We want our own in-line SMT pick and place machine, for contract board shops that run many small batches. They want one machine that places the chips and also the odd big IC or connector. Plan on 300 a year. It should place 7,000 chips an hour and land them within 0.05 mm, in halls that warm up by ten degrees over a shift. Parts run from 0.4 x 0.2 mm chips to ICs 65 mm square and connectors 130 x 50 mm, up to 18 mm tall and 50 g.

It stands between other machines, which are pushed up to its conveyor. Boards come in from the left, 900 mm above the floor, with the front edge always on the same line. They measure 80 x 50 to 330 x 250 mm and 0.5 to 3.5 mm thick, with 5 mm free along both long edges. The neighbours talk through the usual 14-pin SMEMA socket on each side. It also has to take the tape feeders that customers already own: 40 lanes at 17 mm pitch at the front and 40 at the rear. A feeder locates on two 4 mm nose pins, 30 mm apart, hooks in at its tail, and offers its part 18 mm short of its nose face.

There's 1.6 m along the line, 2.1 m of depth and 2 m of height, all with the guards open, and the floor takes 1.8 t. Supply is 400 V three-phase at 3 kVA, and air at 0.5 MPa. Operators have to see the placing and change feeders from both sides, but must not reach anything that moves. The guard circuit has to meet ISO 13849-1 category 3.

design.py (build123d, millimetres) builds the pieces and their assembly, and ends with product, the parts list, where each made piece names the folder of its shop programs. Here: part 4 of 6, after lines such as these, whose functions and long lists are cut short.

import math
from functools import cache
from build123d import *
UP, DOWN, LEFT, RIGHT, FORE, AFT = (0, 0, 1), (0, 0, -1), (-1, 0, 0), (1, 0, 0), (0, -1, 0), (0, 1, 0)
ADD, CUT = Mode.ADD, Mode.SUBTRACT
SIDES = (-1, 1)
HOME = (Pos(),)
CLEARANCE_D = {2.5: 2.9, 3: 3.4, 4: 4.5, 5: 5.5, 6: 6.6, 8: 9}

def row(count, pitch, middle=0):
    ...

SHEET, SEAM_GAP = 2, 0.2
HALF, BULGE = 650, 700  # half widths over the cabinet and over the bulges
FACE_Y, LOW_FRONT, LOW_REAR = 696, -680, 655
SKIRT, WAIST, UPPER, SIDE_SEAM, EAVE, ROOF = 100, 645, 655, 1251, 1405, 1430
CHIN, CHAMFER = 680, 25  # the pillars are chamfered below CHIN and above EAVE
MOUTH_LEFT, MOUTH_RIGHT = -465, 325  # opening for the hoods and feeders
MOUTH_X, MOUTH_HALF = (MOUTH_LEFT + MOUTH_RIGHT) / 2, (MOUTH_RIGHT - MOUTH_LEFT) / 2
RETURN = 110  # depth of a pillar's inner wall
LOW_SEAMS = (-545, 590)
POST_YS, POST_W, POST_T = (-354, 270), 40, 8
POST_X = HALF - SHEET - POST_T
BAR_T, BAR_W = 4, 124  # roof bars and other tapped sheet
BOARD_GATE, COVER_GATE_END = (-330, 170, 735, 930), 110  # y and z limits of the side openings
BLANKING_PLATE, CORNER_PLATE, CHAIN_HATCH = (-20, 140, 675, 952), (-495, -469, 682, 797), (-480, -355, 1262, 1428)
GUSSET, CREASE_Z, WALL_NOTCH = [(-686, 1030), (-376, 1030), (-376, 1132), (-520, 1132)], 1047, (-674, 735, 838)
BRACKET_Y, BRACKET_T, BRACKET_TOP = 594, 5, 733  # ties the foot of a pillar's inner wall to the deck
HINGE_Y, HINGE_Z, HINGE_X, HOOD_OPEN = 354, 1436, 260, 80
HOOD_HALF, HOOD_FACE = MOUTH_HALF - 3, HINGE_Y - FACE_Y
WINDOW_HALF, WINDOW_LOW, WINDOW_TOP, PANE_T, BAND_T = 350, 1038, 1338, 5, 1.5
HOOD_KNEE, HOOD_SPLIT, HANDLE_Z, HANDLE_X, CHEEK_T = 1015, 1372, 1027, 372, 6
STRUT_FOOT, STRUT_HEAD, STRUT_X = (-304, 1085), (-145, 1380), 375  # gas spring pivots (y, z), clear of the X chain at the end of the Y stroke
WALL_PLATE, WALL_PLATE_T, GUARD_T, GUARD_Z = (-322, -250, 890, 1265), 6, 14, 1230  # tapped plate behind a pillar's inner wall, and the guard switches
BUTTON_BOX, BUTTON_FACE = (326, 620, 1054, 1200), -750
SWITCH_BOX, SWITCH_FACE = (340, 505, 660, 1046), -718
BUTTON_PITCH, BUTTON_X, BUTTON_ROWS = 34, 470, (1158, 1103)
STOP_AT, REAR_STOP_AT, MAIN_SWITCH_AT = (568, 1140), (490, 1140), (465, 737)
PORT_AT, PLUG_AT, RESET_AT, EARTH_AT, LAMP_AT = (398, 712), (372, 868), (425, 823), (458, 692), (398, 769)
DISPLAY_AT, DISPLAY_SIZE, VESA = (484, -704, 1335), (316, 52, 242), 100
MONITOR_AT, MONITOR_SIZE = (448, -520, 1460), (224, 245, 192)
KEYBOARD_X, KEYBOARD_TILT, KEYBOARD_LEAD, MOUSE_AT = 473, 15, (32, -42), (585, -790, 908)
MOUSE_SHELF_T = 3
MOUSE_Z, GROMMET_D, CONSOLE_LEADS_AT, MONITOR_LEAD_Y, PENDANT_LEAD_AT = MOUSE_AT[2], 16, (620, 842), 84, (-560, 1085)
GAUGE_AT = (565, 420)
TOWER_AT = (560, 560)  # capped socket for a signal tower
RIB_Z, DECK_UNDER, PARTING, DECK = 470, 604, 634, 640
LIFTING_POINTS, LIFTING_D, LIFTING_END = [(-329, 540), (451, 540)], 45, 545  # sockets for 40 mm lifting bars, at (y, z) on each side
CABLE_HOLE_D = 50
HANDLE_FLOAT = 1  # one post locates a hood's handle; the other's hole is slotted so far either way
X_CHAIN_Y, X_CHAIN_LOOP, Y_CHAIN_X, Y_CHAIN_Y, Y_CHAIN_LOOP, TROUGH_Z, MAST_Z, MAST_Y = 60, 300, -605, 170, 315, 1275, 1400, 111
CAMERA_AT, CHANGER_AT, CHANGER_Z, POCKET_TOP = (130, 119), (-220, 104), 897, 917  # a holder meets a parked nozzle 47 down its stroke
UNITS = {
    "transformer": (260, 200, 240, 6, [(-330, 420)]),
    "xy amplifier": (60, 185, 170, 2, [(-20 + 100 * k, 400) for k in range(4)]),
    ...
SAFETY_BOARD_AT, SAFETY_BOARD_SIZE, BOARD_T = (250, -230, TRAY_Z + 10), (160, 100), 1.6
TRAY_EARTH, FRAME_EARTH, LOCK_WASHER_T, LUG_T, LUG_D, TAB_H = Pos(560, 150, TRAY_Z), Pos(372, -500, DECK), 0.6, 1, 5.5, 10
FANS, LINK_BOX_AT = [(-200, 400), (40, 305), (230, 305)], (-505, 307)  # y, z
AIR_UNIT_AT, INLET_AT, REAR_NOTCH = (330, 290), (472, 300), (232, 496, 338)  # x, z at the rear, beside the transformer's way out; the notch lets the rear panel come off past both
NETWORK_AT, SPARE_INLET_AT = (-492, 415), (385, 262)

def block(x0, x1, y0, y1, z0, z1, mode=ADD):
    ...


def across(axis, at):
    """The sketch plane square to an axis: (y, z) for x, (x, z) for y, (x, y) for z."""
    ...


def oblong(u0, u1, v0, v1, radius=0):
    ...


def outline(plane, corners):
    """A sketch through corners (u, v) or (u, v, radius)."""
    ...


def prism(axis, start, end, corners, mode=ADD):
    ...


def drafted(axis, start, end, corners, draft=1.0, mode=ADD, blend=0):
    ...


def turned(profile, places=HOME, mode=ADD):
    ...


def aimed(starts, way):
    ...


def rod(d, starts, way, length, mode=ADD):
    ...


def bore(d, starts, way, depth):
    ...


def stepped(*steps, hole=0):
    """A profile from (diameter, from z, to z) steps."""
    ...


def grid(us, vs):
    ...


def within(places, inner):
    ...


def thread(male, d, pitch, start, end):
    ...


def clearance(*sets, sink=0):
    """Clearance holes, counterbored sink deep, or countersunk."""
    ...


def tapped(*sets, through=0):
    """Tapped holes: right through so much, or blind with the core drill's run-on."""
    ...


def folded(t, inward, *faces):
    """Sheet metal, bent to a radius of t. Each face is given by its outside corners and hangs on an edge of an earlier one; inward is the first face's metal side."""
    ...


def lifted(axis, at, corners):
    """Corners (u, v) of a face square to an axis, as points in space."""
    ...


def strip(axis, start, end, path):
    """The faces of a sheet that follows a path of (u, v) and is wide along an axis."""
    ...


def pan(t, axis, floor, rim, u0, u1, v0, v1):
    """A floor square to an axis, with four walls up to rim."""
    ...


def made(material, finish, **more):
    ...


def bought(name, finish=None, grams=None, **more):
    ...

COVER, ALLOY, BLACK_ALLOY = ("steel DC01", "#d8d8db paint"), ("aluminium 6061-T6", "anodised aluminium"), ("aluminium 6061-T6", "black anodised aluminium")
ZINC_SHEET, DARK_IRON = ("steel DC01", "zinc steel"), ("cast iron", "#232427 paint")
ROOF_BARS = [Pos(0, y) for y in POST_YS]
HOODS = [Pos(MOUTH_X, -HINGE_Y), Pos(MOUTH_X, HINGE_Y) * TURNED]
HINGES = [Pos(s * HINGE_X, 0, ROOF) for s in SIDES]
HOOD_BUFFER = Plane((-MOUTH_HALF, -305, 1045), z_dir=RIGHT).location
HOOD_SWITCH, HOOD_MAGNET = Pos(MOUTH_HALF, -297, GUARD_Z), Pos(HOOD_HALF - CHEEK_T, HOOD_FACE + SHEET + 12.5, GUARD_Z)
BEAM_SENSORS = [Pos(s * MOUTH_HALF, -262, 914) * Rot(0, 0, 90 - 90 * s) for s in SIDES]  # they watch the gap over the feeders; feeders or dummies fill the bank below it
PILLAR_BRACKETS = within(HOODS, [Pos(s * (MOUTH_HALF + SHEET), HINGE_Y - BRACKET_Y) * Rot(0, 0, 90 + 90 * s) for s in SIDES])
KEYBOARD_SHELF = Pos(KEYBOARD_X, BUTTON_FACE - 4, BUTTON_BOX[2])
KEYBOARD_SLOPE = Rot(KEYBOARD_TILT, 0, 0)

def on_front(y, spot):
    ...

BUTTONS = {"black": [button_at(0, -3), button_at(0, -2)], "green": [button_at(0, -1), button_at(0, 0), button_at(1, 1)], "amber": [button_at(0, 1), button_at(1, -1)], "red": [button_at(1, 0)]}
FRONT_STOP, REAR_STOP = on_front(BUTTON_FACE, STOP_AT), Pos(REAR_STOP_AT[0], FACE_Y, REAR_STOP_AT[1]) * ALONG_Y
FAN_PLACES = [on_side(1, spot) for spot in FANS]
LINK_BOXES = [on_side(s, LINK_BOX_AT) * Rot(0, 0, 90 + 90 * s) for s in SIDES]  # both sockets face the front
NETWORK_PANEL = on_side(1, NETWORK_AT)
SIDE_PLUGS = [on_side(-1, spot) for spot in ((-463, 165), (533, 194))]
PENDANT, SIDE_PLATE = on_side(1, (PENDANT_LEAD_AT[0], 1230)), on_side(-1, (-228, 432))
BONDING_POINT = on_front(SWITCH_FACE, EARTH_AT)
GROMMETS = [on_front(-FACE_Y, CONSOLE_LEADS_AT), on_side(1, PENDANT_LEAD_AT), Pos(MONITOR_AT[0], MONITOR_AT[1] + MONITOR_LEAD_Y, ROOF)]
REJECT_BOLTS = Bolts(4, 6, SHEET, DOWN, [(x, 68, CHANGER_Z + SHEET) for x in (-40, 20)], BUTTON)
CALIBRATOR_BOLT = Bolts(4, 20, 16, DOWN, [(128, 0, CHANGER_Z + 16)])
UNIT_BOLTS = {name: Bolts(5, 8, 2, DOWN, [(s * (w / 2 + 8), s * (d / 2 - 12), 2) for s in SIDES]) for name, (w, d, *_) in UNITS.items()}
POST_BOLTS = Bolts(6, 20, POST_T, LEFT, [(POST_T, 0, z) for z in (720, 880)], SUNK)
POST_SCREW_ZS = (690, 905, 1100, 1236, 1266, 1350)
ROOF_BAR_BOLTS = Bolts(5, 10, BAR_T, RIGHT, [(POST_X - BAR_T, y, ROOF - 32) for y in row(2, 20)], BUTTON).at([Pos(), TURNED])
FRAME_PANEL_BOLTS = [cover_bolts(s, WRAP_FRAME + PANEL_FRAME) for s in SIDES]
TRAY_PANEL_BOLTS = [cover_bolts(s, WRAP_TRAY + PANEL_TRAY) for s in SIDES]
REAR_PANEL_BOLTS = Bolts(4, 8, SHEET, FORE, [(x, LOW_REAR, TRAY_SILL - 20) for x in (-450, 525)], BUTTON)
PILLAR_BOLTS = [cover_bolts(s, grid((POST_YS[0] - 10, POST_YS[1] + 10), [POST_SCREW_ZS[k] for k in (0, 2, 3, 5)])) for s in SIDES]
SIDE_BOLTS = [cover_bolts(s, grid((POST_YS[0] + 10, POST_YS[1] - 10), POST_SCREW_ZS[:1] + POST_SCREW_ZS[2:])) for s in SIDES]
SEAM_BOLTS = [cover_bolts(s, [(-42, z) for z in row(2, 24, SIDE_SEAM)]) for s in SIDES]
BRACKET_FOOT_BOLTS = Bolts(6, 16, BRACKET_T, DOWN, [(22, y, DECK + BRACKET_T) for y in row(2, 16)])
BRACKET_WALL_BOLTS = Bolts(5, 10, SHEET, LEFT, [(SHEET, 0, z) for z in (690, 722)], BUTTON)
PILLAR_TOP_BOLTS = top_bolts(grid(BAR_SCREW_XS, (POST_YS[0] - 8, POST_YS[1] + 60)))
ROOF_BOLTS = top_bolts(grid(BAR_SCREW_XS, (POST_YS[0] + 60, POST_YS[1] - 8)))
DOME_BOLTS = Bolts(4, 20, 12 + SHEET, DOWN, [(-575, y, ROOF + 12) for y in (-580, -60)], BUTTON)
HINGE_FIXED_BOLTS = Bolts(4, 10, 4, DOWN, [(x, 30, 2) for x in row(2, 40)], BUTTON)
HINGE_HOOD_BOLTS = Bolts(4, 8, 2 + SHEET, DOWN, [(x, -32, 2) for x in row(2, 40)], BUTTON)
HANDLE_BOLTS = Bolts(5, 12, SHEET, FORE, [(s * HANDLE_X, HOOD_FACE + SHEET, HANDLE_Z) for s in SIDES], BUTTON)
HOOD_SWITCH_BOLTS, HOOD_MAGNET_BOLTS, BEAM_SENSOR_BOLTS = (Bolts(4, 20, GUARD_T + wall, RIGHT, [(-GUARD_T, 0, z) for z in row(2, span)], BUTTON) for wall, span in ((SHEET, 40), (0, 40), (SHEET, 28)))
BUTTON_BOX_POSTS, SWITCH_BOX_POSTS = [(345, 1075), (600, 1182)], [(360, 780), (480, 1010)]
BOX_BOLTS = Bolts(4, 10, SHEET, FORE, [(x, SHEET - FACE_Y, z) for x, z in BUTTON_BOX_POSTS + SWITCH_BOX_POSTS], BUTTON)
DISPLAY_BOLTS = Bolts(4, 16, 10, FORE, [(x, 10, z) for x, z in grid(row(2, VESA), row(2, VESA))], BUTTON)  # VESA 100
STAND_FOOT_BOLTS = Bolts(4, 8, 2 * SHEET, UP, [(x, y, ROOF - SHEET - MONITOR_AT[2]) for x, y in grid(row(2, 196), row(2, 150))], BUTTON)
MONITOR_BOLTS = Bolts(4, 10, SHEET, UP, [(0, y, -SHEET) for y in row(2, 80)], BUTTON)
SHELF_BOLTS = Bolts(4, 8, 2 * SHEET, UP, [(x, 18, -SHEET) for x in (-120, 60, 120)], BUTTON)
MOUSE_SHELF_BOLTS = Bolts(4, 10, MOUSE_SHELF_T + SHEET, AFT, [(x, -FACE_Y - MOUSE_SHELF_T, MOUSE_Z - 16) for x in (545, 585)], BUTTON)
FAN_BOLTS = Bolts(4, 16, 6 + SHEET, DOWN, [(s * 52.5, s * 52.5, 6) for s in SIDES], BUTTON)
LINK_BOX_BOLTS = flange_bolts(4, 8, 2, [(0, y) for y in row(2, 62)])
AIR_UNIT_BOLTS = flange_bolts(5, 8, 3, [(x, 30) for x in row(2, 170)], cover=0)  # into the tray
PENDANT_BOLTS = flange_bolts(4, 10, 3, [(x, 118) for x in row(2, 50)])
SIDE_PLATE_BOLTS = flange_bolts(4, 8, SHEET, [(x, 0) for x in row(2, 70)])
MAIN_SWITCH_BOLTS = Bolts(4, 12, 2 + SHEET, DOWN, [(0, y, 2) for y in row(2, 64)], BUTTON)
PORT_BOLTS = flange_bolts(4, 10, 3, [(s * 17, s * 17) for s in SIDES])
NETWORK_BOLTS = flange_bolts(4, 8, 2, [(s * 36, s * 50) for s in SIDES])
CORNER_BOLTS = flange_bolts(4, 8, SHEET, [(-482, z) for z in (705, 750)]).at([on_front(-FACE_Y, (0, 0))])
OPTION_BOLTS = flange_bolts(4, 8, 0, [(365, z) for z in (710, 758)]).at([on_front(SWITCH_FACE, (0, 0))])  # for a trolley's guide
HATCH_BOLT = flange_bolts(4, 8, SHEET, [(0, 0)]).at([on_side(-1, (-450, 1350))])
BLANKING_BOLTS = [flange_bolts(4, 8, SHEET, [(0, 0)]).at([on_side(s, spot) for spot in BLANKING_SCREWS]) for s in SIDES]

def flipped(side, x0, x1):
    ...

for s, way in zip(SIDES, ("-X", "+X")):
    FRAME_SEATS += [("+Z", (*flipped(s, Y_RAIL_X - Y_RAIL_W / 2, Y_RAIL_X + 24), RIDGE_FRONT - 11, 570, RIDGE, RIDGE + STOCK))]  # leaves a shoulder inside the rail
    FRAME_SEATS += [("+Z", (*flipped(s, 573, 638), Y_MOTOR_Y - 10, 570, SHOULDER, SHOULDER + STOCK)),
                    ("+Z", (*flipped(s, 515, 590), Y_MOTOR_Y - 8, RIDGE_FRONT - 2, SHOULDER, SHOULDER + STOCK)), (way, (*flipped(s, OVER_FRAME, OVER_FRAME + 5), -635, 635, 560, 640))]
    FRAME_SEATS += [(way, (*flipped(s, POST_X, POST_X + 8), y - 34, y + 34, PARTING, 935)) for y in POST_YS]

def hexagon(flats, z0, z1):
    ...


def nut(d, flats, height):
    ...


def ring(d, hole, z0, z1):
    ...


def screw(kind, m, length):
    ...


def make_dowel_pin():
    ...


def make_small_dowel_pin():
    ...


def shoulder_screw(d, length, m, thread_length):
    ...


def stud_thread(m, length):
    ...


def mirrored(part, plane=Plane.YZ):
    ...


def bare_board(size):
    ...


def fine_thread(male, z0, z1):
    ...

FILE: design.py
@made(*ALLOY)
def make_reject_box():
    """Takes the largest parts; milled from the solid, so that no chip slips out at a corner."""
    with BuildPart() as box:
        prism("z", CHANGER_Z, CHANGER_Z + 22, oblong(-85, 65, 36, 116, 3))
        prism("z", CHANGER_Z + SHEET, CHANGER_Z + 22, oblong(-82, 62, 39, 113, 5), CUT)
        clearance(REJECT_BOLTS)
    return box.part


@bought("vacuum calibration pad with pressure sensor 24 V", "#3a3d44 plastic", material="PBT")
def make_vacuum_calibrator():
    with BuildPart() as pad:
        prism("z", CHANGER_Z, CHANGER_Z + 16, oblong(116, 140, -25, 25, 3))
        turned(stepped((12, 16, 24), hole=2), [Pos(128, 15, CHANGER_Z)])
        clearance(CALIBRATOR_BOLT)
    return pad.part


# ---------------------------------------------------------------- electrics and air

def unit_case(name, slots=0):
    """A cased unit on two mounting ears, with cooling slots in its lid and a row of terminals on its front."""
    w, d, h, terminals, _ = UNITS[name]
    with BuildPart() as unit:
        block(-w / 2 - 15, w / 2 + 15, -d / 2, d / 2, 0, 2)
        block(-w / 2, w / 2, -d / 2, d / 2, 0, h)
        for y in row(slots, 12, d / 8):
            block(8 - w / 2, w / 2 - 8, y - 2.5, y + 2.5, h - 3, h, CUT)
        for x in row(terminals, w / terminals):
            block(x - 0.35 * w / terminals, x + 0.35 * w / terminals, -d / 2 - 10, -d / 2, 0.45 * h, 0.85 * h)
        clearance(UNIT_BOLTS[name])
    return unit.part

@bought("three-phase transformer 3 kVA, 200 to 415 V / 200 V and 100 V", "#6b5a44 paint", 48000, material="electrical steel M400-50A")
def make_transformer():
    w, d, h, terminals, _ = UNITS["transformer"]
    with BuildPart() as transformer:
        block(-w / 2 - 15, w / 2 + 15, -d / 2, d / 2, 0, 2)
        block(-w / 2, w / 2, -55, 55, 0, h)  # core
        for x in row(3, 86):
            prism("z", 50, h - 50, oblong(x - 41, x + 41, -85, 85, 20))  # windings
        for x in row(terminals, w / terminals):
            block(x - 12, x + 12, -d / 2 - 10, -80, 0.45 * h, 0.85 * h)
        clearance(UNIT_BOLTS["transformer"])
    return transformer.part


@bought("AC servo amplifier 750 W, 200 V, 5.8 A (17 A peak), with scale input and dynamic brake", "#2c2e33 plastic", 1800, material="PC")
def make_xy_amplifier():
    return unit_case("xy amplifier", 9)


@bought("braking resistor 40 ohm 200 W in an aluminium case, with thermal switch", "aluminium", 600, material="aluminium")
def make_braking_resistor():
    return unit_case("braking resistor")


@bought("card rack 100 V 300 W with computer, motion, vision, laser and head link cards", "zinc steel", 18000, material="steel DC01")
def make_card_rack():
    return unit_case("card rack", 14)


@bought("uninterruptible supply 100 V 700 VA", "black paint", 18000, material="steel DC01")
def make_battery_backup():
    return unit_case("battery backup", 8)


@bought("power supply 200 V to 24 V 20 A, 480 W", "aluminium", 2000, material="aluminium")
def make_control_supply():
    return unit_case("supply", 10)


@bought("power supply 200 V to 48 V 42 A, 2000 W", "aluminium", 2500, material="aluminium")
def make_head_supply():
    return unit_case("supply", 10)


@bought("eight-axis stepper driver 48 V, 2 A an axis", "#2c2e33 plastic", 700, material="PC")
def make_stepper_driver():
    return unit_case("stepper driver", 4)


@bought("three-phase line filter 480 V 20 A", "zinc steel", 1200, material="steel DC01")
def make_line_filter():
    return unit_case("line filter")


@bought("three-pole circuit breaker 415 V 15 A with earth terminal", "#e6e6e0 plastic", 700, material="PA6")
def make_breaker():
    return unit_case("breaker")


@bought("contactor 3 x 20 A with an auxiliary and a mirror contact, coil 24 V 3 W", "#55585e plastic", 380, material="PA6")
def make_contactor():
    return unit_case("contactor")


@bought("safety relay 24 V 3 W, category 3: two channels with cross-short test, monitored reset and contactor check, two force-guided contacts 6 A", "#e8c21a plastic", 250, material="PA6")
def make_safety_relay():
    return unit_case("safety relay")


@bought("three-pole circuit protector 250 V 10 A", "#e6e6e0 plastic", 330, material="PA6")
def make_protector():
    return unit_case("protector")


@bought("circuit protector 60 V DC with two ways, 16 A and 8 A", "#e6e6e0 plastic", 250, material="PA6")
def make_dc_protector():
    return unit_case("dc protector")


@bought("fuse block 24 V 20 A with twelve ways, 1 to 6.3 A", "#8d9296 plastic", 250, material="PA6")
def make_fuse_block():
    return unit_case("fuse block")


@bought("earth bar with sixteen terminals", "brass", 300, material="brass")
def make_earth_bar():
    return unit_case("earth bar")


@bought("weld-on earth tab 6.3", "nickel", material="steel DC01")
def make_earth_tab():
    with BuildPart() as tab:
        block(-6, 6, -0.4, 18, 0, 0.8)
        block(-3.15, 3.15, -0.4, 0.4, 0, TAB_H)
    return tab.part


@bought("rubber cable bush 50 x 30", "black rubber", material="rubber")
def make_cable_bush():
    with BuildPart() as bush:
        turned(stepped((CABLE_HOLE_D + 0.08, DECK_UNDER, PARTING), (CABLE_HOLE_D + 6, PARTING, PARTING + 2), hole=CABLE_HOLE_D - 5))
    return bush.part


@bought("valve island, three 5/2 solenoid valves 24 V 1 W with exhaust throttles, and ten plain outlets", "#cfcab8 plastic", 500, material="PBT")
def make_valve_island():
    return unit_case("valve island")


@bought("serrated lock washer M5", "zinc steel", material="spring steel")
def make_lock_washer():
    return ring(10, 5.3, 0, LOCK_WASHER_T)


@bought("crimp ring lug M5 for the 2.5 mm2 earth wire", "nickel", material="copper")
def make_earth_lug():
    with BuildPart() as lug:
        turned(stepped((10, 0, LUG_T), hole=5.3))
        block(-2, 2, -9, -4, 0, LUG_T)
        rod(LUG_D, [(0, -7, LUG_D / 2 + 0.2)], FORE, 10)
        bore(4, [(0, -17, LUG_D / 2 + 0.2)], AFT, 7)
    return lug.part


@made("FR4", "green")
def make_safety_board():
    return bare_board(SAFETY_BOARD_SIZE)


@bought("air unit G3/8: shut-off valve, filter, mist separator and regulator 0.5 MPa, with drain bottle", "#8b8d88 paint", 1900, material="aluminium")
def make_air_unit():
    with BuildPart() as unit:
        block(-95, 95, -45, 45, 0, 3)
        block(-72, 72, -18, 18, 3, 48)
        for x in (-12, 42):
            turned([(0, -30), (21, -30), (21, 110), (14, 122), (5, 122), (5, 138), (0, 138)], aimed([(x, 0, 27)], FORE))
        rod(26, [(-52, 0, 48)], UP, 14)
        rod(10, [(-66, -18, 27)], FORE, 60)
        prism("z", 6, 48, oblong(-96, -40, -235, -75, 8))
        clearance(AIR_UNIT_BOLTS)
    return unit.part


@bought("fan 120 x 25, 24 V 4 W", "black plastic", 160, material="PBT", threads=FAN_BOLTS.threads(12))
def make_fan():  # its rotor is drawn as one with the case
    with BuildPart() as fan:
        prism("z", -27, -2, oblong(-60, 60, -60, 60, 5))
        bore(114, [(0, 0, -2)], DOWN, 25)
        rod(42, [(0, 0, -3)], DOWN, 24)
        for turn in (45, 135):
            with Locations(Pos(0, 0, -25.5) * Rot(0, 0, turn)):
                Box(124, 5, 3)
        with Locations(*[Pos(0, 0, -13) * Rot(0, 0, 360 / 7 * k) * Pos(37, 0, 0) * Rot(35, 0, 0) for k in range(7)]):
            Box(36, 24, 1.5)
        tapped(FAN_BOLTS, through=25)
    return fan.part


@bought("fan grille with filter mat 120", "black plastic", material="PP")
def make_fan_grille():
    with BuildPart() as grille:
        prism("z", 0, 6, oblong(-62, 62, -62, 62, 6))
        for y in row(11, 9):
            block(-46, 46, y - 3, y + 3, 0, 6, CUT)
        clearance(FAN_BOLTS)
    return grille.part


@bought("14-pin SMEMA socket in its box", "#7c7a76 paint", 150, material="aluminium")
def make_link_socket():
    with BuildPart() as box:
        block(-28, 28, -38, 38, 0, 2)
        block(-26, 26, -25, 25, 0, 46)
        turned(stepped((30, 0, 10), hole=23), aimed([(26, 0, 25)], RIGHT))
        clearance(LINK_BOX_BOLTS)
    return box.part


@bought("socket panel 84 x 112: network, two USB 5 V and printer", "#7c7a76 paint", 200, material="steel DC01")
def make_network_panel():
    with BuildPart() as panel:
        prism("z", 0, 2, oblong(-42, 42, -56, 56, 3))
        block(-26, 26, -38, 38, -20, 0)
        for socket in ((-20, -10, -27, 27), (6, 20, 16, 30), (6, 20, -2, 4), (6, 20, -20, -14)):
            block(*socket, -8, 2, CUT)
        clearance(NETWORK_BOLTS)
    return panel.part


def hole_plug(d, head, height):
    with BuildPart() as plug:
        lip, neck = d / 2 + 0.6, d / 2 + 0.04  # the lip springs out behind the sheet
        turned([(0, -6), (d / 2 - 0.6, -6), (lip, -3), (lip, -SHEET), (neck, -SHEET), (neck, 0), (head / 2, 0), (head / 2, height, 0.6 * min(height, 6)), (0, height)])
    return plug.part


@bought("rubber blanking plug 40", "black rubber", material="rubber")
def make_side_plug():
    return hole_plug(40, 50, 12)


@bought("rubber blanking plug 26", "black rubber", material="rubber")
def make_hole_plug():
    return hole_plug(26, 32, 3)


@bought("rubber grommet 16 for leads to 10", "black rubber", material="rubber")
def make_grommet():
    with BuildPart() as grommet:
        add(hole_plug(GROMMET_D, 21, 3))
        bore(11, [(0, 0, -6)], UP, 9)
    return grommet.part


@bought("cable gland M25 x 1.5 with strain relief, thread 12 long, for a 14 cable", "black plastic", material="PA6", threads=[thread(True, 25, 1.5, (0, 0, 0), (0, 0, -12))])
def make_cord_grip():
    with BuildPart() as grip:
        turned([(0, -12), (12.5, -12), (12.5, 0), (14, 0), (14, 18, 5), (0, 18)])
        hexagon(30, 0, 5)
        bore(14, [(0, 0, -12)], UP, 30)
    return grip.part


@bought("gland lock nut M25 x 1.5", "black plastic", material="PA6", threads=[thread(False, 25, 1.5, (0, 0, 0), (0, 0, 6))])
def make_gland_nut():
    return nut(25, 32, 6)


# ---------------------------------------------------------------- covers; too large to tumble, their blanks are brushed on both sides until all cut edges are broken 0.3, which is left undrawn

def side_cut(side, corners):
    prism("x", side * (HALF - SHEET), side * HALF, corners, CUT)


def side_holes(side, d, spots):
    bore(d, [(side * HALF, y, z) for y, z in spots], (-side, 0, 0), SHEET)


def vents(plane, us, vs, length):
    with BuildSketch(plane) as slots:
        with Locations(*grid(us, vs)):
            SlotOverall(length, 5)
    extrude(slots.sketch, amount=SHEET + 1, both=True, mode=CUT)


@made(*COVER)
def make_front_panel():
    inner = HALF - SHEET - SEAM_GAP
    with BuildPart() as panel:
        folded(SHEET, AFT, lifted("y", LOW_FRONT, oblong(-HALF, HALF, SKIRT, WAIST)), lifted("z", WAIST, oblong(-inner, inner, LOW_FRONT, LOW_FRONT + 50)),
               *[lifted("x", s * HALF, oblong(LOW_FRONT, LOW_SEAMS[0] - 1, SKIRT, WAIST)) for s in SIDES])
        x, z = GAUGE_AT
        prism("y", LOW_FRONT, LOW_FRONT + SHEET, oblong(x - 48, x + 48, z - 59, z + 59, 3), CUT)
        bore(7, [(x, LOW_FRONT, z) for x, z in [*grid([-332], (536, 560, 584)), *grid([225], (536, 584))]], AFT, SHEET)  # for an optional connector rail
        side_holes(1, 10, [(-617, 320)])
        clearance(*FRAME_PANEL_BOLTS, *TRAY_PANEL_BOLTS)
    return panel.part


@made(*COVER)
def make_gauge_plate():
    x, z = GAUGE_AT
    with BuildPart() as plate:
        prism("y", LOW_FRONT + SHEET, LOW_FRONT + 2 * SHEET, oblong(x - 62, x + 62, z - 73, z + 73, 4))
        prism("y", LOW_FRONT, LOW_FRONT + 2 * SHEET, oblong(x - 14, x + 14, z - 14, z + 14), CUT)
    return plate.part


@bought("digital air pressure switch 1 MPa, 24 V, snap-in", "#b9b9a4 plastic", material="PC")
def make_pressure_switch():
    with BuildPart() as switch:
        block(-17, 17, -17, 17, 0, 7)
        block(-13.9, 13.9, -13.9, 13.9, -16, 0)
        block(-12, 12, -2, 11, 6.5, 7, CUT)
        for s in SIDES:
            prism("y", -4, 4, [(s * 13.9, -SHEET), (s * 14.4, -SHEET), (s * 13.9, -8)])
    return switch.part


def lower_side(side):
    y0, y1, low = LOW_SEAMS[0] + 1, LOW_SEAMS[1] - 1, SKIRT + 12
    folded(SHEET, (-side, 0, 0), lifted("x", side * HALF, oblong(y0, y1, low, WAIST)), lifted("z", low, oblong(*flipped(side, HALF - 22, HALF), y0, y1)))
    side_holes(side, LIFTING_D, LIFTING_POINTS)
    side_holes(side, 20, [LINK_BOX_AT])
    clearance(*FRAME_PANEL_BOLTS, *TRAY_PANEL_BOLTS, LINK_BOX_BOLTS.at(LINK_BOXES))


@made(*COVER)
def make_left_panel():
    with BuildPart() as panel:
        lower_side(-1)
        vents(across("x", -HALF), row(2, 54, 132), row(10, 10, 404), 48)
        vents(across("x", -HALF), row(2, 44, -243), row(9, 10, 300), 38)
        turned(stepped((40, -SHEET, 0)), SIDE_PLUGS, CUT)
        with Locations(SIDE_PLATE):
            Box(50, 36, 2 * SHEET, mode=CUT)
        clearance(SIDE_PLATE_BOLTS.at([SIDE_PLATE]))
    return panel.part


@made("steel DC01", "#4a4a48 paint")
def make_option_plate():
    with BuildPart() as plate:
        prism("z", 0, SHEET, oblong(-42, 42, -28, 28, 3))
        clearance(SIDE_PLATE_BOLTS)
    return plate.part


@made(*COVER)
def make_right_panel():
    with BuildPart() as panel:
        lower_side(1)
        side_holes(1, 114, FANS)
        side_holes(1, 26, [SPARE_INLET_AT])
        with Locations(NETWORK_PANEL):
            Box(56, 80, 2 * SHEET, mode=CUT)
        clearance(FAN_BOLTS.at(FAN_PLACES), NETWORK_BOLTS.at([NETWORK_PANEL]))
    return panel.part


@made(*COVER)
def make_rear_panel():
    inner, notch = HALF - SHEET - SEAM_GAP, 280
    x0, x1, top = REAR_NOTCH
    with BuildPart() as panel:
        folded(SHEET, FORE, lifted("y", LOW_REAR, [(-560, SKIRT), (x0, SKIRT), (x0, top), (x1, top), (x1, SKIRT), (560, SKIRT), (560, notch), (HALF, notch), (HALF, WAIST), (-HALF, WAIST), (-HALF, notch), (-560, notch)]),
               lifted("z", WAIST, oblong(-inner, inner, LOW_REAR - 30, LOW_REAR)), *[lifted("x", s * HALF, oblong(LOW_SEAMS[1] + 1, LOW_REAR, notch, WAIST)) for s in SIDES])
        vents(across("y", LOW_REAR), row(4, 110), row(6, 14, 380), 90)
        clearance(*FRAME_PANEL_BOLTS, REAR_PANEL_BOLTS)
    return panel.part


@made("mild steel S235", "zinc steel")
def make_cover_post():
    with BuildPart() as post:
        block(0, POST_T, -POST_W / 2, POST_W / 2, UPPER + 5, ROOF - 4)
        clearance(POST_BOLTS)
        bore(4, [(0, y, z) for y, z in grid(row(2, 20), POST_SCREW_ZS)], RIGHT, POST_T)
        bore(5, [(0, 0, TROUGH_Z + 34), *[(0, y, ROOF - 32) for y in row(2, 20)]], RIGHT, POST_T)
    return post.part


@made(*ZINC_SHEET)
def make_roof_bar():
    top, y0, y1, inset = ROOF - SHEET, -POST_W / 2, BAR_W - POST_W / 2, BAR_T + SEAM_GAP
    back = [bar.inverse() for bar in ROOF_BARS]
    with BuildPart() as bar:
        folded(BAR_T, DOWN, lifted("z", top, oblong(-POST_X, POST_X, y0, y1)), *[lifted("y", y, oblong(-POST_X, POST_X, top - 20, top)) for y in (y0, y1)],
               *[lifted("x", s * POST_X, oblong(y0 + inset, POST_W / 2, top - 40, top)) for s in SIDES])
        clearance(ROOF_BAR_BOLTS)
        tapped(PILLAR_TOP_BOLTS.at(back[:1]), ROOF_BOLTS.at(back[:1]), HINGE_FIXED_BOLTS.at(within(back, within(HOODS, HINGES))), through=BAR_T)
    return bar.part


def pillar(side, end):
    """A corner of the upper cover: end is -1 at the front and 1 at the rear."""
    outer, inner, face = side * HALF, MOUTH_LEFT if side < 0 else MOUTH_RIGHT, end * FACE_Y
    back, eave, chin = POST_YS[end > 0] + end, face - end * CHAMFER, face - end * 18
    x0, x1 = outer - side * (SHEET + SEAM_GAP), inner + side * (SHEET + SEAM_GAP)

    def wall(x, y):
        return lifted("x", x, [(face, CHIN), (face, EAVE), (eave, ROOF), (y, ROOF), (y, UPPER), (chin, UPPER)])

    folded(SHEET, (0, -end, 0), lifted("y", face, oblong(outer, inner, CHIN, EAVE)), *strip("x", x0, x1, [(face, EAVE), (eave, ROOF), (back, ROOF)]),
           *strip("x", x0, x1, [(face, CHIN), (chin, UPPER)]), wall(outer, back), wall(inner, face - end * RETURN))
    if end < 0:
        prism("x", inner, inner + side * SHEET, oblong(WALL_NOTCH[0], 0, *WALL_NOTCH[1:], 3), CUT)
    hood = HOODS[end > 0]
    clearance(PILLAR_BOLTS[side > 0], PILLAR_TOP_BOLTS, DOME_BOLTS, BRACKET_WALL_BOLTS.at(PILLAR_BRACKETS), HOOD_SWITCH_BOLTS.at([hood * HOOD_SWITCH]), BEAM_SENSOR_BOLTS.at(within([hood], BEAM_SENSORS)))
    bore(6.2, [(hood * place).position - Vector(5, 0, 0) for place in (HOOD_BUFFER, *[Pos(s * MOUTH_HALF, *STRUT_FOOT) for s in SIDES])], RIGHT, 10)


@made("mild steel S235", COVER[1])
def make_wall_plate():
    back = MOUTH_HALF + SHEET
    with BuildPart() as plate:
        prism("x", back, back + WALL_PLATE_T, oblong(*WALL_PLATE, 4))
        bore(6, [(back, *STRUT_FOOT)], RIGHT, WALL_PLATE_T)
        bore(5, [(back, HOOD_BUFFER.position.Y, HOOD_BUFFER.position.Z)], RIGHT, WALL_PLATE_T)
        tapped(HOOD_SWITCH_BOLTS.at([HOOD_SWITCH]), BEAM_SENSOR_BOLTS.at(BEAM_SENSORS[1:]), through=WALL_PLATE_T)
    return plate.part


@made(*ZINC_SHEET)
def make_pillar_bracket():
    with BuildPart() as bracket:
        folded(BRACKET_T, RIGHT, *strip("y", -16, 16, [(-BRACKET_T, BRACKET_TOP), (-BRACKET_T, DECK), (35, DECK)]))
        clearance(BRACKET_FOOT_BOLTS)
        tapped(BRACKET_WALL_BOLTS, through=BRACKET_T)
    return bracket.part


CREASE_ENDS, CREASE_W = (2 * SHEET + 1 - HALF, MOUTH_LEFT - 2 * SHEET - 1), 0.6


@cache
def left_pillar_blank():
    with BuildPart() as cover:
        pillar(-1, -1)
        clearance(CORNER_BOLTS, HATCH_BOLT)
    return cover.part


@made(*COVER)
def make_left_pillar():
    with BuildPart() as cover:
        add(left_pillar_blank())
        block(*CREASE_ENDS, -FACE_Y, 0.3 - FACE_Y, *row(2, CREASE_W, CREASE_Z), CUT)  # the seam across its face is an engraved line
    return cover.part


@made(*COVER)
def make_corner_plate():
    with BuildPart() as plate:
        prism("y", -FACE_Y - SHEET, -FACE_Y, oblong(*CORNER_PLATE, 2))
        clearance(CORNER_BOLTS)
    return plate.part


@made(*COVER)
def make_chain_hatch():
    with BuildPart() as hatch:
        prism("x", -HALF - SHEET, -HALF, oblong(*CHAIN_HATCH, 2))
        bore(8.2, [(-HALF, POST_YS[0] - 10, POST_SCREW_ZS[-1])], LEFT, SHEET)  # a screw head of the pillar keeps it from turning
        clearance(HATCH_BOLT)
    return hatch.part


@made(*COVER)
def make_left_gusset():
    with BuildPart() as gusset:
        prism("x", -HALF - SHEET, -HALF, [(*corner, 2) for corner in GUSSET])
    return gusset.part


@made(*COVER)
def make_right_gusset():
    with BuildPart() as gusset:
        prism("x", HALF, HALF + SHEET, [(*corner, 2) for corner in GUSSET])
        bore(24, [(HALF, *PENDANT_LEAD_AT)], RIGHT, SHEET)
    return gusset.part


@made(*COVER)
def make_control_column():
    x, z = MAIN_SWITCH_AT
    with BuildPart() as cover:
        pillar(1, -1)
        prism("y", -FACE_Y, SHEET - FACE_Y, oblong(x - 90, x + 32, z - 48, z + 110, 5), CUT)  # ways for the wiring
        prism("y", -FACE_Y, SHEET - FACE_Y, oblong(BUTTON_X - 112, BUTTON_X + 112, BUTTON_ROWS[1] - 12, BUTTON_ROWS[0] + 12, 5), CUT)
        bore(40, [(DISPLAY_AT[0], -FACE_Y, DISPLAY_AT[2])], AFT, SHEET)
        panel_holes(GROMMET_D, GROMMETS)
        clearance(BOX_BOLTS, DISPLAY_BOLTS.at([Pos(DISPLAY_AT)]), STAND_FOOT_BOLTS.at([Pos(MONITOR_AT)]), MOUSE_SHELF_BOLTS, PENDANT_BOLTS.at([PENDANT]))
    return cover.part


@made(*COVER)
def make_rear_left_pillar():
    with BuildPart() as cover:
        pillar(-1, 1)
    return cover.part


@made(*COVER)
def make_rear_right_pillar():
    with BuildPart() as cover:
        pillar(1, 1)
        turned(stepped((22.3, -SHEET, 0)), [REAR_STOP], CUT)
        bore(26, [(*TOWER_AT, ROOF)], DOWN, SHEET)
    return cover.part


@made(*COVER)
def make_left_bulge():
    root, nose, knee, tail = -HALF - 1.5, 6 - FACE_Y, 62 - FACE_Y, -445
    low, high, gap = UPPER + 4, 1008, SHEET + 1
    with BuildPart() as bulge:
        folded(SHEET, RIGHT, lifted("x", -BULGE, oblong(knee, tail, low, high)),
               [(-BULGE, knee, low), (-BULGE, knee, high), (root, nose, high + 18), (root, nose, low)],
               lifted("y", tail, [(-BULGE, low), (-BULGE, high), (-HALF, high + 18), (-HALF, low)]),
               [(-BULGE, knee + gap, high), (-BULGE, tail - gap, high), (-HALF - 0.7, tail - gap, high + 18), (-HALF - 0.7, nose + gap, high + 18)])
    return bulge.part


@made(*COVER)
def make_right_bulge():
    return mirrored(make_left_bulge())


@made(*COVER)
def make_side_cover():
    with BuildPart() as cover:
        prism("x", HALF - SHEET, HALF, oblong(POST_YS[0] + 1, POST_YS[1] - 1, UPPER, SIDE_SEAM - 1))
        side_cut(1, oblong(BOARD_GATE[0], COVER_GATE_END, *BOARD_GATE[2:], 4))
        clearance(SIDE_BOLTS[1], SEAM_BOLTS[1], BLANKING_BOLTS[1])
    return cover.part


@made(*COVER)
def make_blanking_plate():
    """Shuts what the widest board leaves of the gate."""
    with BuildPart() as plate:
        prism("x", HALF, HALF + SHEET, oblong(*BLANKING_PLATE, 3))
        clearance(BLANKING_BOLTS[1])
    return plate.part


@made(*COVER)
def make_upper_side_cover():
    with BuildPart() as cover:
        prism("x", HALF - SHEET, HALF, oblong(POST_YS[0] + 1, POST_YS[1] - 1, SIDE_SEAM + 1, ROOF - SHEET))
        clearance(SIDE_BOLTS[1], SEAM_BOLTS[1])
    return cover.part


@made(*COVER)
def make_seam_strip():
    with BuildPart() as seam:
        prism("x", HALF - SHEET - BAR_T, HALF - SHEET, oblong(POST_YS[0] + 30, POST_YS[1] - 30, SIDE_SEAM - 22, SIDE_SEAM + 18, 3))
        tapped(SEAM_BOLTS[1], through=BAR_T)
    return seam.part


@made(*COVER)
def make_roof():
    y0, y1, x0, x1 = POST_YS[0] + 1, POST_YS[1] - 1, MOUTH_LEFT + 1, MOUTH_RIGHT - 1
    with BuildPart() as roof:
        prism("z", ROOF - SHEET, ROOF, [(-HALF, y0), (HALF, y0), (HALF, y1), (x1, y1), (x1, HINGE_Y - 1), (x0, HINGE_Y - 1), (x0, y1), (-HALF, y1)])
        clearance(ROOF_BOLTS, HINGE_FIXED_BOLTS.at(within(HOODS, HINGES)), DOME_BOLTS)
    return roof.part


@made(*COVER)
def make_chain_cover():
    with BuildPart() as cover:
        pan(SHEET, "z", ROOF + 12, ROOF, SHEET - HALF, -500, -640, 0)
        clearance(DOME_BOLTS)
    return cover.part


@bought("aluminium spacer 8 x 4.3 x 10", "aluminium", material="aluminium")
def make_cover_spacer():
    return ring(8, 4.3, 0, 10)


# ---------------------------------------------------------------- hoods; y = 0 is the hinge line

@made("steel DC01", "#6f767e paint")
def make_hood_top():
    with BuildPart() as top:
        folded(SHEET, DOWN, *strip("x", -HOOD_HALF, HOOD_HALF, [(-3, ROOF), (HOOD_FACE + CHAMFER, ROOF), (HOOD_FACE, EAVE), (HOOD_FACE, HOOD_SPLIT + 1)]))
        clearance(HINGE_HOOD_BOLTS.at(HINGES))
    return top.part


@made("steel DC01", "#c6c9c9 paint")
def make_hood_frame():
    with BuildPart() as frame:
        folded(SHEET, AFT, *strip("x", -HOOD_HALF, HOOD_HALF, [(HOOD_FACE, HOOD_SPLIT - 1), (HOOD_FACE, HOOD_KNEE), (HOOD_FACE + 56, 935)]))
        prism("y", HOOD_FACE, HOOD_FACE + SHEET, oblong(-WINDOW_HALF, WINDOW_HALF, WINDOW_LOW, WINDOW_TOP, 3), CUT)
        clearance(HANDLE_BOLTS)
        with BuildSketch(across("y", HOOD_FACE)):
            with Locations((HANDLE_X, HANDLE_Z)):
                SlotCenterToCenter(2 * HANDLE_FLOAT, CLEARANCE_D[HANDLE_BOLTS.m])
        extrude(amount=SHEET, both=True, mode=CUT)
    return frame.part


@made("structural steel S355", "#c6c9c9 paint")
def make_hood_cheek():
    front, top, skew = HOOD_FACE + SHEET, ROOF - SHEET, SHEET * math.tan(math.radians(22.5))
    with BuildPart() as cheek:
        prism("x", -CHEEK_T / 2, CHEEK_T / 2, [(-34, top), (HOOD_FACE + CHAMFER + skew, top, 3), (front, EAVE - skew, 3), (front, HOOD_KNEE + 5), (front + 25, HOOD_KNEE + 5, 3),
                                                (front + 25, 1362, 25), (-92, 1362, 12), (-34, top - 16, 3)])
        flange = BAR_T - POST_W / 2  # the hook meets the roof bar's flange when the hood is open
        with BuildSketch(across("x", -CHEEK_T / 2).shift_origin((-CHEEK_T / 2, 0, HINGE_Z)).rotated((HOOD_OPEN, 0, 0))):
            Circle(52)
            Circle(39, mode=CUT)
            Polygon((0, 0), (-60, 100), (-100, -60), (flange + 9, -60), (flange + 9, -22), align=None, mode=Mode.INTERSECT)
            Polygon((flange, -42), (flange + 9, -42), (flange + 9, -38), (flange + 5, -22), (flange, -22), align=None)
        extrude(amount=CHEEK_T)
        bore(6, [(-CHEEK_T / 2, *STRUT_HEAD)], RIGHT, CHEEK_T)
        tapped(HOOD_MAGNET_BOLTS.at([Pos(CHEEK_T / 2 - HOOD_HALF, 0) * HOOD_MAGNET]), through=CHEEK_T)
    return cheek.part


@made("aluminium 5052-H32", "brushed aluminium")
def make_name_band():
    with BuildPart() as band:
        prism("y", HOOD_FACE - PANE_T - BAND_T, HOOD_FACE - PANE_T, oblong(-HOOD_HALF, HOOD_HALF, WINDOW_TOP, EAVE - 2, 2))
    return band.part


@made("acrylic", "#3c3c58 tinted clear")
def make_window():
    """Runs on behind the name band, so that steel bears it on all four sides."""
    with BuildPart() as window:
        prism("y", HOOD_FACE - PANE_T, HOOD_FACE, oblong(-HOOD_HALF, HOOD_HALF, HOOD_KNEE + 2, EAVE - 2, 2))
        with BuildSketch(across("y", HOOD_FACE)):
            with Locations(*[(s * HANDLE_X, HANDLE_Z - 10) for s in SIDES]):
                SlotCenterToCenter(20, 14, rotation=90)  # the handle's posts pass it, and stand on the steel
        extrude(amount=PANE_T, mode=CUT)
    return window.part


@bought("bar handle 18 x 784 on two posts, tapped M5", "aluminium", 420, material="aluminium", threads=HANDLE_BOLTS.threads(12))
def make_hood_handle():
    with BuildPart() as handle:
        rod(18, [(-HOOD_HALF, HOOD_FACE - 34, HANDLE_Z)], RIGHT, 2 * HOOD_HALF)
        chamfer(handle.edges().filter_by(GeomType.CIRCLE), 1)
        rod(12, [(s * HANDLE_X, HOOD_FACE, HANDLE_Z) for s in SIDES], FORE, 31)
        tapped(HANDLE_BOLTS, through=12)
    return handle.part


def hinge_leaf(side, knuckles, bolts):
    height = HINGE_Z - ROOF
    block(-30, 30, side * 6, side * 42, 0, 2)
    for x0, x1 in knuckles:
        rod(9, [(x0, 0, height)], RIGHT, x1 - x0)
        prism("x", x0, x1, [(side * 8, 0), (side * 8, 2), (side * 3, height), (0, height), (side * 3.5, 0)])
    clearance(bolts)


@bought("butt hinge 60 x 84, stainless", "stainless steel", material="stainless steel 304")
def make_hinge_fixed_leaf():
    with BuildPart() as leaf:
        hinge_leaf(1, [(-30, -10.1), (10.1, 30)], HINGE_FIXED_BOLTS)
        rod(4, [(-30, 0, HINGE_Z - ROOF)], RIGHT, 60)
    return leaf.part


@bought("butt hinge 60 x 84, stainless", "stainless steel", material="stainless steel 304")
def make_hinge_hood_leaf():
    with BuildPart() as leaf:
        hinge_leaf(-1, [(-10, 10)], HINGE_HOOD_BOLTS)
        bore(4.08, [(-30, 0, HINGE_Z - ROOF)], RIGHT, 60)
    return leaf.part


def strut_length(opening):
    head = Vector(0, STRUT_HEAD[0], STRUT_HEAD[1] - HINGE_Z).rotate(Axis.X, -opening)
    return math.dist((head.Y, head.Z + HINGE_Z), STRUT_FOOT)


STRUT_L, STRUT_STROKE = strut_length(0), strut_length(HOOD_OPEN) - strut_length(0)
STRUT_LEAN = math.degrees(math.atan2(STRUT_HEAD[0] - STRUT_FOOT[0], STRUT_HEAD[1] - STRUT_FOOT[1]))
STRUTS = [Pos(s * STRUT_X, *STRUT_FOOT) * Rot(-STRUT_LEAN, 0, 0) * Rot(0, 0, 90 - 90 * s) for s in SIDES]
STRUT_PISTON = STRUT_L - 30
GAS_SPRING = "gas spring with eyes 8/18, stroke 200, 110 N"  # a pair gives 28 N m on the open hood, which asks 23, and 29 on the shut one, which weighs 32


def strut_eye(z, wall):
    turned(stepped((15, -4.9, wall - STRUT_X - 0.1), hole=8.1), aimed([(0, 0, z)], RIGHT))


@bought(GAS_SPRING, "black paint", 150, material="mild steel S235")
def make_gas_spring_tube():
    gland = STRUT_PISTON - STRUT_STROKE
    with BuildPart() as tube:
        turned(stepped((18, gland - 10, STRUT_L - 14), (9, STRUT_L - 14, STRUT_L - 5)))
        turned(stepped((8.06, gland - 10, gland), (16, gland, STRUT_PISTON + 12)), mode=CUT)
        strut_eye(STRUT_L, HOOD_HALF - CHEEK_T)
    return tube.part


@bought(GAS_SPRING, "chrome", material="steel C45")
def make_gas_spring_rod():
    with BuildPart() as part:
        turned(stepped((8, 5, STRUT_PISTON), (15.9, STRUT_PISTON, STRUT_PISTON + 8)))
        strut_eye(0, MOUTH_HALF)
    return part.part


@bought("shoulder screw 8 x 16, short thread M6 x 6, 12.9", "blackened steel", material="alloy steel 42CrMo4", threads=stud_thread(6, CHEEK_T))
def make_strut_head_pin():
    return shoulder_screw(8, HOOD_HALF - CHEEK_T - STRUT_X + 5, 6, CHEEK_T)


@bought("shoulder screw 8 x 25, thread M6 x 11, 12.9", "blackened steel", material="alloy steel 42CrMo4", threads=stud_thread(6, 11))
def make_strut_foot_pin():
    return shoulder_screw(8, MOUTH_HALF - STRUT_X + 5, 6, 11)


def guard_case(width, height, bolts, lens=0):
    with BuildPart() as case:
        prism("x", -GUARD_T, 0, oblong(-width / 2, width / 2, -height / 2, height / 2, 3))
        if lens:
            bore(lens, [(-GUARD_T, 0, 0)], RIGHT, 1)
        clearance(bolts)
    return case.part


@bought("non-contact guard switch 24 V, two channels, closed within 12 mm", "#c0281e plastic", material="PBT")
def make_hood_switch():
    return guard_case(24, 60, HOOD_SWITCH_BOLTS)


@bought("coded magnet for a guard", "#c0281e plastic", material="PBT")
def make_hood_magnet():
    return guard_case(24, 60, HOOD_MAGNET_BOLTS)


@bought("sender of a safety light beam 24 V 1 W", "black plastic", material="PBT")
def make_beam_sender():
    return guard_case(20, 40, BEAM_SENSOR_BOLTS, lens=10)


@bought("receiver of a safety light beam 24 V 1 W, two relay contacts", "black plastic", material="PBT")
def make_beam_receiver():
    return guard_case(20, 40, BEAM_SENSOR_BOLTS, lens=10)


# ---------------------------------------------------------------- console

def console_box(limits, face, posts):
    pan(SHEET, "y", face, -FACE_Y, *limits)
    bore(7.2, [(x, face, z) for x, z in posts], AFT, SHEET)


def panel_holes(d, places):
    turned(stepped((d, -SHEET, 0)), places, CUT)


@made("steel DC01", "#c9cbdb paint")
def make_button_box():
    with BuildPart() as box:
        console_box(BUTTON_BOX, BUTTON_FACE, BUTTON_BOX_POSTS)
        panel_holes(16.2, [place for places in BUTTONS.values() for place in places])
        panel_holes(22.3, [FRONT_STOP])
        clearance(SHELF_BOLTS.at([KEYBOARD_SHELF]))
    return box.part


@made(*COVER)
def make_switch_box():
    with BuildPart() as box:
        console_box(SWITCH_BOX, SWITCH_FACE, SWITCH_BOX_POSTS)
        for d, spot in ((12, MAIN_SWITCH_AT), (24, PORT_AT), (26, PLUG_AT), (16.2, RESET_AT), (8.2, LAMP_AT)):
            panel_holes(d, [on_front(SWITCH_FACE, spot)])
        panel_holes(CLEARANCE_D[5], [BONDING_POINT])
        clearance(MAIN_SWITCH_BOLTS.at([on_front(SWITCH_FACE, MAIN_SWITCH_AT)]), PORT_BOLTS.at([on_front(SWITCH_FACE, PORT_AT)]), OPTION_BOLTS)
    return box.part


def clinch_post(length):
    with BuildPart() as post:
        turned(stepped((7.2, -length, -SHEET), (7.28, -SHEET, 0)))  # the head is pressed flush into the sheet
        bore(4, [(0, 0, -length)], UP, 11)
    return post.part

def clinch_thread(length):
    return [thread(False, 4, 0.7, (0, 0, -length), (0, 0, 11 - length))]


@bought("blind self-clinching standoff M4 x 54", "#c9cbdb paint", material="mild steel S235", threads=clinch_thread(-FACE_Y - BUTTON_FACE))
def make_long_clinch_post():
    return clinch_post(-FACE_Y - BUTTON_FACE)


@bought("blind self-clinching standoff M4 x 22", COVER[1], material="mild steel S235", threads=clinch_thread(-FACE_Y - SWITCH_FACE))
def make_clinch_post():
    return clinch_post(-FACE_Y - SWITCH_FACE)


def push_button():  # buttons, stops and the main switch are drawn at rest, without their travel
    with BuildPart() as button:
        turned([(0, -30), (7, -30), (7, -12), (8, -12), (8, 0), (11.5, 0), (11.5, 6, 1.5), (8.5, 6), (8.5, 5), (8, 5), (8, 9, 1.5), (0, 9)])
    return button.part


def button(colour):
    return bought(f"push button 16, two poles, 24 V 1 A, {colour[0]}", f"{colour[1]} plastic", material="PC", threads=[thread(True, 16, 1, (0, 0, 0), (0, 0, -12))])


@button(("black", "#17181a"))
def make_black_button():
    return push_button()


@button(("green", "#1f6f55"))
def make_green_button():
    return push_button()


@button(("amber", "#e39a28"))
def make_amber_button():
    return push_button()


@button(("red", "#c0281e"))
def make_red_button():
    return push_button()


@bought("panel nut M16 x 1", "black plastic", material="PA6", threads=[thread(False, 16, 1, (0, 0, 0), (0, 0, 4))])
def make_button_nut():
    return nut(16, 20, 4)


@bought("guard ring for a 16 push button", "#8d9296 plastic", material="PC")
def make_button_guard():
    return ring(28, 22.92, 0, 14)


@bought("emergency stop 22, two NC contacts 24 V 3 A", "#d81e2c plastic", material="PC", threads=[thread(True, 22, 1.5, (0, 0, 10), (0, 0, -12))])
def make_emergency_stop():
    with BuildPart() as stop:
        turned([(0, -40), (10, -40), (10, -12), (11, -12), (11, 10), (14, 10), (14, 22), (19, 24), (19, 34, 4), (0, 36)])
    return stop.part


@bought("emergency stop collar 58, yellow", "#e8c21a plastic", material="PC")
def make_stop_collar():
    with BuildPart() as collar:
        turned([(11.15, 0), (29, 0), (27, 10, 2), (11.15, 10)])
    return collar.part


@bought("panel nut M22 x 1.5", "black plastic", material="PA6", threads=[thread(False, 22, 1.5, (0, 0, 0), (0, 0, 5))])
def make_stop_nut():
    return nut(22, 27, 5)


@bought("rotary main switch, three poles, 415 V 25 A", "#55585e plastic", 180, material="PA6", threads=MAIN_SWITCH_BOLTS.threads(10))
def make_main_switch():
    with BuildPart() as switch:
        block(-26, 26, -37, 37, -56, -SHEET)
        block(-3, 3, -3, 3, -SHEET, 14)  # square drive
        tapped(MAIN_SWITCH_BOLTS, through=10)
    return switch.part


@bought("front plate 72 for a rotary main switch", "#c9ccc9 plastic", material="PC")
def make_main_switch_plate():
    with BuildPart() as plate:
        prism("z", 0, 2, oblong(-36, 36, -36, 36, 4))
        bore(12, [(0, 0, 0)], UP, 2)
        clearance(MAIN_SWITCH_BOLTS)
    return plate.part


@bought("LED pilot lamp M8 x 1, 24 V 0.3 W, green", "#1f6f55 plastic", material="PC", threads=fine_thread(True, 0, -10))
def make_pilot_lamp():
    with BuildPart() as lamp:
        turned([(0, -24), (3, -24), (3, -10), (4, -10), (4, 0), (5, 0), (5, 3, 2), (0, 3)])
    return lamp.part


@bought("knob 54 for a rotary main switch", "black plastic", material="PA6")
def make_main_switch_knob():
    with BuildPart() as knob:
        turned([(0, 0.5), (27, 0.5), (26, 14, 3), (0, 14)])
        prism("z", 14, 30, oblong(-6, 6, -25, 25, 5))
        prism("z", 0, 12, oblong(*row(2, 5.99), *row(2, 5.99)), CUT)
    return knob.part


@bought("socket for the teach pendant, with a cap that bridges its stop contacts", "#2a2a2c plastic", material="PA6")
def make_pendant_socket():
    with BuildPart() as socket:
        prism("z", 0, 3, oblong(-22, 22, -22, 22, 3))
        turned([(0, -14), (11.8, -14), (11.8, 0), (17, 0), (17, 18, 2), (0, 18)])
        clearance(PORT_BOLTS)
    return socket.part


@bought("earth bonding point M5", "nickel", material="brass", threads=stud_thread(5, 10))
def make_earth_point():
    with BuildPart() as post:
        turned(stepped((5, -10, 0), (13, 0, 4), (9, 4, 14)))
        bore(4.2, [(0, 0, 14)], DOWN, 9)
    return post.part


DISPLAY, MONITOR = "12 inch touch display 24 V 20 W, VESA 100", "9 inch tube monitor 100 V 25 W on a swivel base"


@bought(DISPLAY, "#cdcdc6 plastic", 3200, material="ABS", threads=DISPLAY_BOLTS.threads(8))
def make_display():
    w, d, h = DISPLAY_SIZE
    with BuildPart() as display:
        prism("y", -d, 0, oblong(-w / 2, w / 2, -h / 2, h / 2, 4))
        chamfer(display.faces().sort_by(Axis.Y)[0].edges(), 2)
        drafted("y", -d, 6 - d, oblong(-126, 120, -88, 98), 45, CUT)
        tapped(DISPLAY_BOLTS, through=8)
    return display.part


@bought(DISPLAY, "#a9cfe0 paint", material="glass")
def make_display_screen():
    with BuildPart() as screen:
        block(-119.5, 113.5, 5 - DISPLAY_SIZE[1], 6 - DISPLAY_SIZE[1], -81.5, 91.5)
    return screen.part


@bought("aluminium spacer 12 x 4.3 x 8", "aluminium", material="aluminium")
def make_display_spacer():
    return ring(12, 4.3, 0, -FACE_Y - DISPLAY_AT[1])


@made(*COVER)
def make_monitor_stand():
    toe = ROOF + SHEET - MONITOR_AT[2]
    with BuildPart() as stand:
        folded(SHEET, DOWN, *strip("y", -105, 105, [(-110, toe), (-84, toe), (-84, 0), (84, 0), (84, toe), (110, toe)]))
        clearance(MONITOR_BOLTS, STAND_FOOT_BOLTS)
        bore(GROMMET_D, [(0, MONITOR_LEAD_Y, 0)], DOWN, SHEET)
    return stand.part


MONITOR_FACE, MONITOR_LOW, TUBE = -120, 25, (-82, 82, 70, 192)


@bought(MONITOR, "#cfcfc6 plastic", 4500, material="ABS", threads=MONITOR_BOLTS.threads(10))
def make_monitor():  # its case is drawn as one with its swivel base
    w, d, h = MONITOR_SIZE
    front, low = MONITOR_FACE, MONITOR_LOW
    with BuildPart() as monitor:
        prism("y", front, front + 48, oblong(-w / 2, w / 2, low, low + h, 12))
        fillet(monitor.faces().sort_by(Axis.Y)[0].edges(), 6)
        loft([outline(across("y", front + 48), oblong(2 - w / 2, w / 2 - 2, low + 2, low + h - 2, 12)), outline(across("y", front + d), oblong(-88, 88, low + 40, low + h - 80, 14))])
        prism("y", front + 48, front + d - 35, oblong(-92, 92, low + 1, low + 62, 8))
        turned([(0, 0), (72, 0), (72, 8, 3), (46, 12), (60, low + 2), (0, low + 2)])
        drafted("y", front, front + 9, oblong(*TUBE, 8), 25, CUT)
        block(TUBE[0], TUBE[1], front + 9, front + 20, TUBE[2], TUBE[3], CUT)
        turned([(0, 0), (12, 0), (11, 5, 2), (0, 5)], aimed([(x, front, low + 22) for x in (-54, -26)], FORE))  # brightness and contrast
        rod(13, [(56, front, low + 20)], FORE, 2)
        block(74, 88, front - 2, front, low + 17, low + 23)
        tapped(MONITOR_BOLTS, through=10)
    return monitor.part


@bought(MONITOR, "#6f7a78 paint", material="glass")
def make_monitor_tube():
    x0, x1, z0, z1 = TUBE
    with BuildPart() as tube:
        prism("y", MONITOR_FACE, MONITOR_FACE + 9, oblong(x0 + 5, x1 - 5, z0 + 5, z1 - 5, 6))
        with Locations((0, MONITOR_FACE + 801, (z0 + z1) / 2)):
            Sphere(800, mode=Mode.INTERSECT)
        block(x0, x1, MONITOR_FACE + 9, MONITOR_FACE + 20, z0, z1)
    return tube.part


@made(*COVER)
def make_keyboard_shelf():
    path = [(KEYBOARD_SLOPE * Pos(0, -180, z)).position for z in (0, 14)]
    with BuildPart() as shelf:
        folded(SHEET, DOWN, *strip("x", -143, 143, [(34, 0), (0, 0), *[(p.Y, p.Z) for p in path]]))
        clearance(SHELF_BOLTS)
        panel_holes(10, [KEYBOARD_SLOPE * Pos(KEYBOARD_LEAD)])
    return shelf.part


@bought("compact keyboard, USB 5 V", "#dcdcd4 plastic", 450, material="ABS")
def make_keyboard():
    with BuildPart() as keyboard:
        prism("z", 0, 11, oblong(-141, 141, -177.5, -24, 5))
        with Locations(*[(x, y, 13) for x, y in grid(row(15, 18), row(5, 21, -96))], *[(s * x, -159, 13) for s in SIDES for x in (72, 90, 108, 126)]):
            Box(14.5, 16, 5)
        block(-60, 60, -167, -151, 11, 15.5)
    return keyboard.part


@made("steel DC01", "#3c3d3c paint")
def make_mouse_shelf():
    with BuildPart() as shelf:
        folded(MOUSE_SHELF_T, DOWN, *strip("x", 515, 645, [(-880, MOUSE_Z), (-FACE_Y, MOUSE_Z), (-FACE_Y, MOUSE_Z - 45)]))
        clearance(MOUSE_SHELF_BOLTS)
    return shelf.part


@bought("mouse, USB 5 V", "#b9b8a6 plastic", 90, material="ABS")
def make_mouse():
    with BuildPart() as mouse:
        for z, width, length, y in ((0, 58, 108, 0), (10, 62, 112, 0), (22, 54, 96, -3), (31, 32, 56, -9), (34, 10, 18, -12)):
            with BuildSketch(Plane.XY.offset(z)):
                with Locations((0, y)):
                    Ellipse(width / 2, length / 2)
        loft()
    return mouse.part


@bought("teach pendant 24 V 3 W with a two-channel stop button, on its hanger", "#d6d4c8 plastic", 700, material="ABS")
def make_teach_pendant():
    with BuildPart() as pendant:
        block(-35, 35, -60, 128, 0, 3)
        prism("z", 3, 36, oblong(-48, 48, -110, 100, 10))
        block(-36, 36, 50, 85, 35, 36, CUT)
        with Locations(*[(x, y, 36) for x, y in grid(row(4, 19), row(6, 21, -30))]):
            Box(15, 15, 2)
        turned(stepped((16, 0, 10), (28, 10, 22)), aimed([(48, 78, 20)], RIGHT))
        clearance(PENDANT_BOLTS)
    return pendant.part


# ---------------------------------------------------------------- assembly

class Assembler:
    """Places the copies in the order in which they are fitted, and notes their pieces, bodies and ways in."""

    def __init__(self):
        self.pieces, self.bodies, self.counts, self.order, self.benches, self.last, self.joins = {}, {"frame": []}, {}, [], {}, [], []

    def fit(self, build, places=HOME, body="frame", way=UP, travel=300, bench=None, unit=False, welded_to=None, pressed_in=None, **how):
        """way: where each copy comes from, in its own axes. bench: the group that it is built into first. unit: it comes with the line before. then: further moves on its way out."""
        self.pieces[build.title] = build.entry
        for hosts, kind in ((welded_to, "weld"), (pressed_in, "press")):
            self.joins += [[f"{build.title}-{self.counts.get(build.title, 0) + k + 1}", hosts[k * len(hosts) // len(places)], kind] for k in range(len(places)) if hosts]
        return self.place(build.title, build(), places, body, way, travel, bench, unit, how)

    def dowels(self, pins, hosts, body="frame", bench=None):
        return self.fit(make_dowel_pin if pins.d == 8 else make_small_dowel_pin, pins.feet(), body, UP, pins.length + 10, bench, pressed_in=hosts)

    def screws(self, bolts, body="frame", bench=None, **how):
        title = f"{dict(ISO4762='Cap', ISO7380='Button', ISO10642='Sunk', ISO4026='Set')[bolts.kind]} screw M{bolts.m}x{bolts.length}"
        self.pieces[title] = {"bought": f"{bolts.kind} M{bolts.m}x{bolts.length}"}
        return self.place(title, screw(bolts.kind, bolts.m, bolts.length), bolts.places, body, UP, bolts.length + 3, bench, False, how)

    def place(self, title, shape, places, body, way, travel, bench, unit, how):
        def share(among, k):
            return among[k * len(among) // len(places)] if isinstance(among, list) else among

        steps, mine = {}, []
        for k, place in enumerate(places):
            self.counts[title] = self.counts.get(title, 0) + 1
            name = f"{title}-{self.counts[title]}"
            self.bodies.setdefault(share(body, k), []).append(name)
            key = (share(bench, k), tuple(round(v, 4) + 0.0 for v in (place * Pos(way)).position - place.position))
            if not unit and key not in steps:
                steps[key] = {"put": [], **({"path": [list(Vector(key[1]) * (travel + 8)), *how["then"]]} if "then" in how else how or {"from": key[1], "travel": travel})}
                (self.benches.setdefault(key[0], []) if key[0] else self.order).append(steps[key])
            mine.append(share(self.last, k) if unit else steps[key])
            mine[-1]["put"].append(name)
        self.last = self.last if unit else mine
        return [place * shape for place in places]

    def mount(self, benches, ways, travel=None, into=None):
        """Brings groups from the bench to the machine, or into another group. Without a travel, each way is a path."""
        for k, (bench, way) in enumerate(zip(benches, ways)):
            (self.benches.setdefault(into[k], []) if into else self.order).extend([{"group": bench, "steps": self.benches.pop(bench)}, {"put": ["@" + bench], **({"from": way, "travel": travel} if travel else {"path": way})}])
        return []


_ = None  # in a cable's path: as at the point before
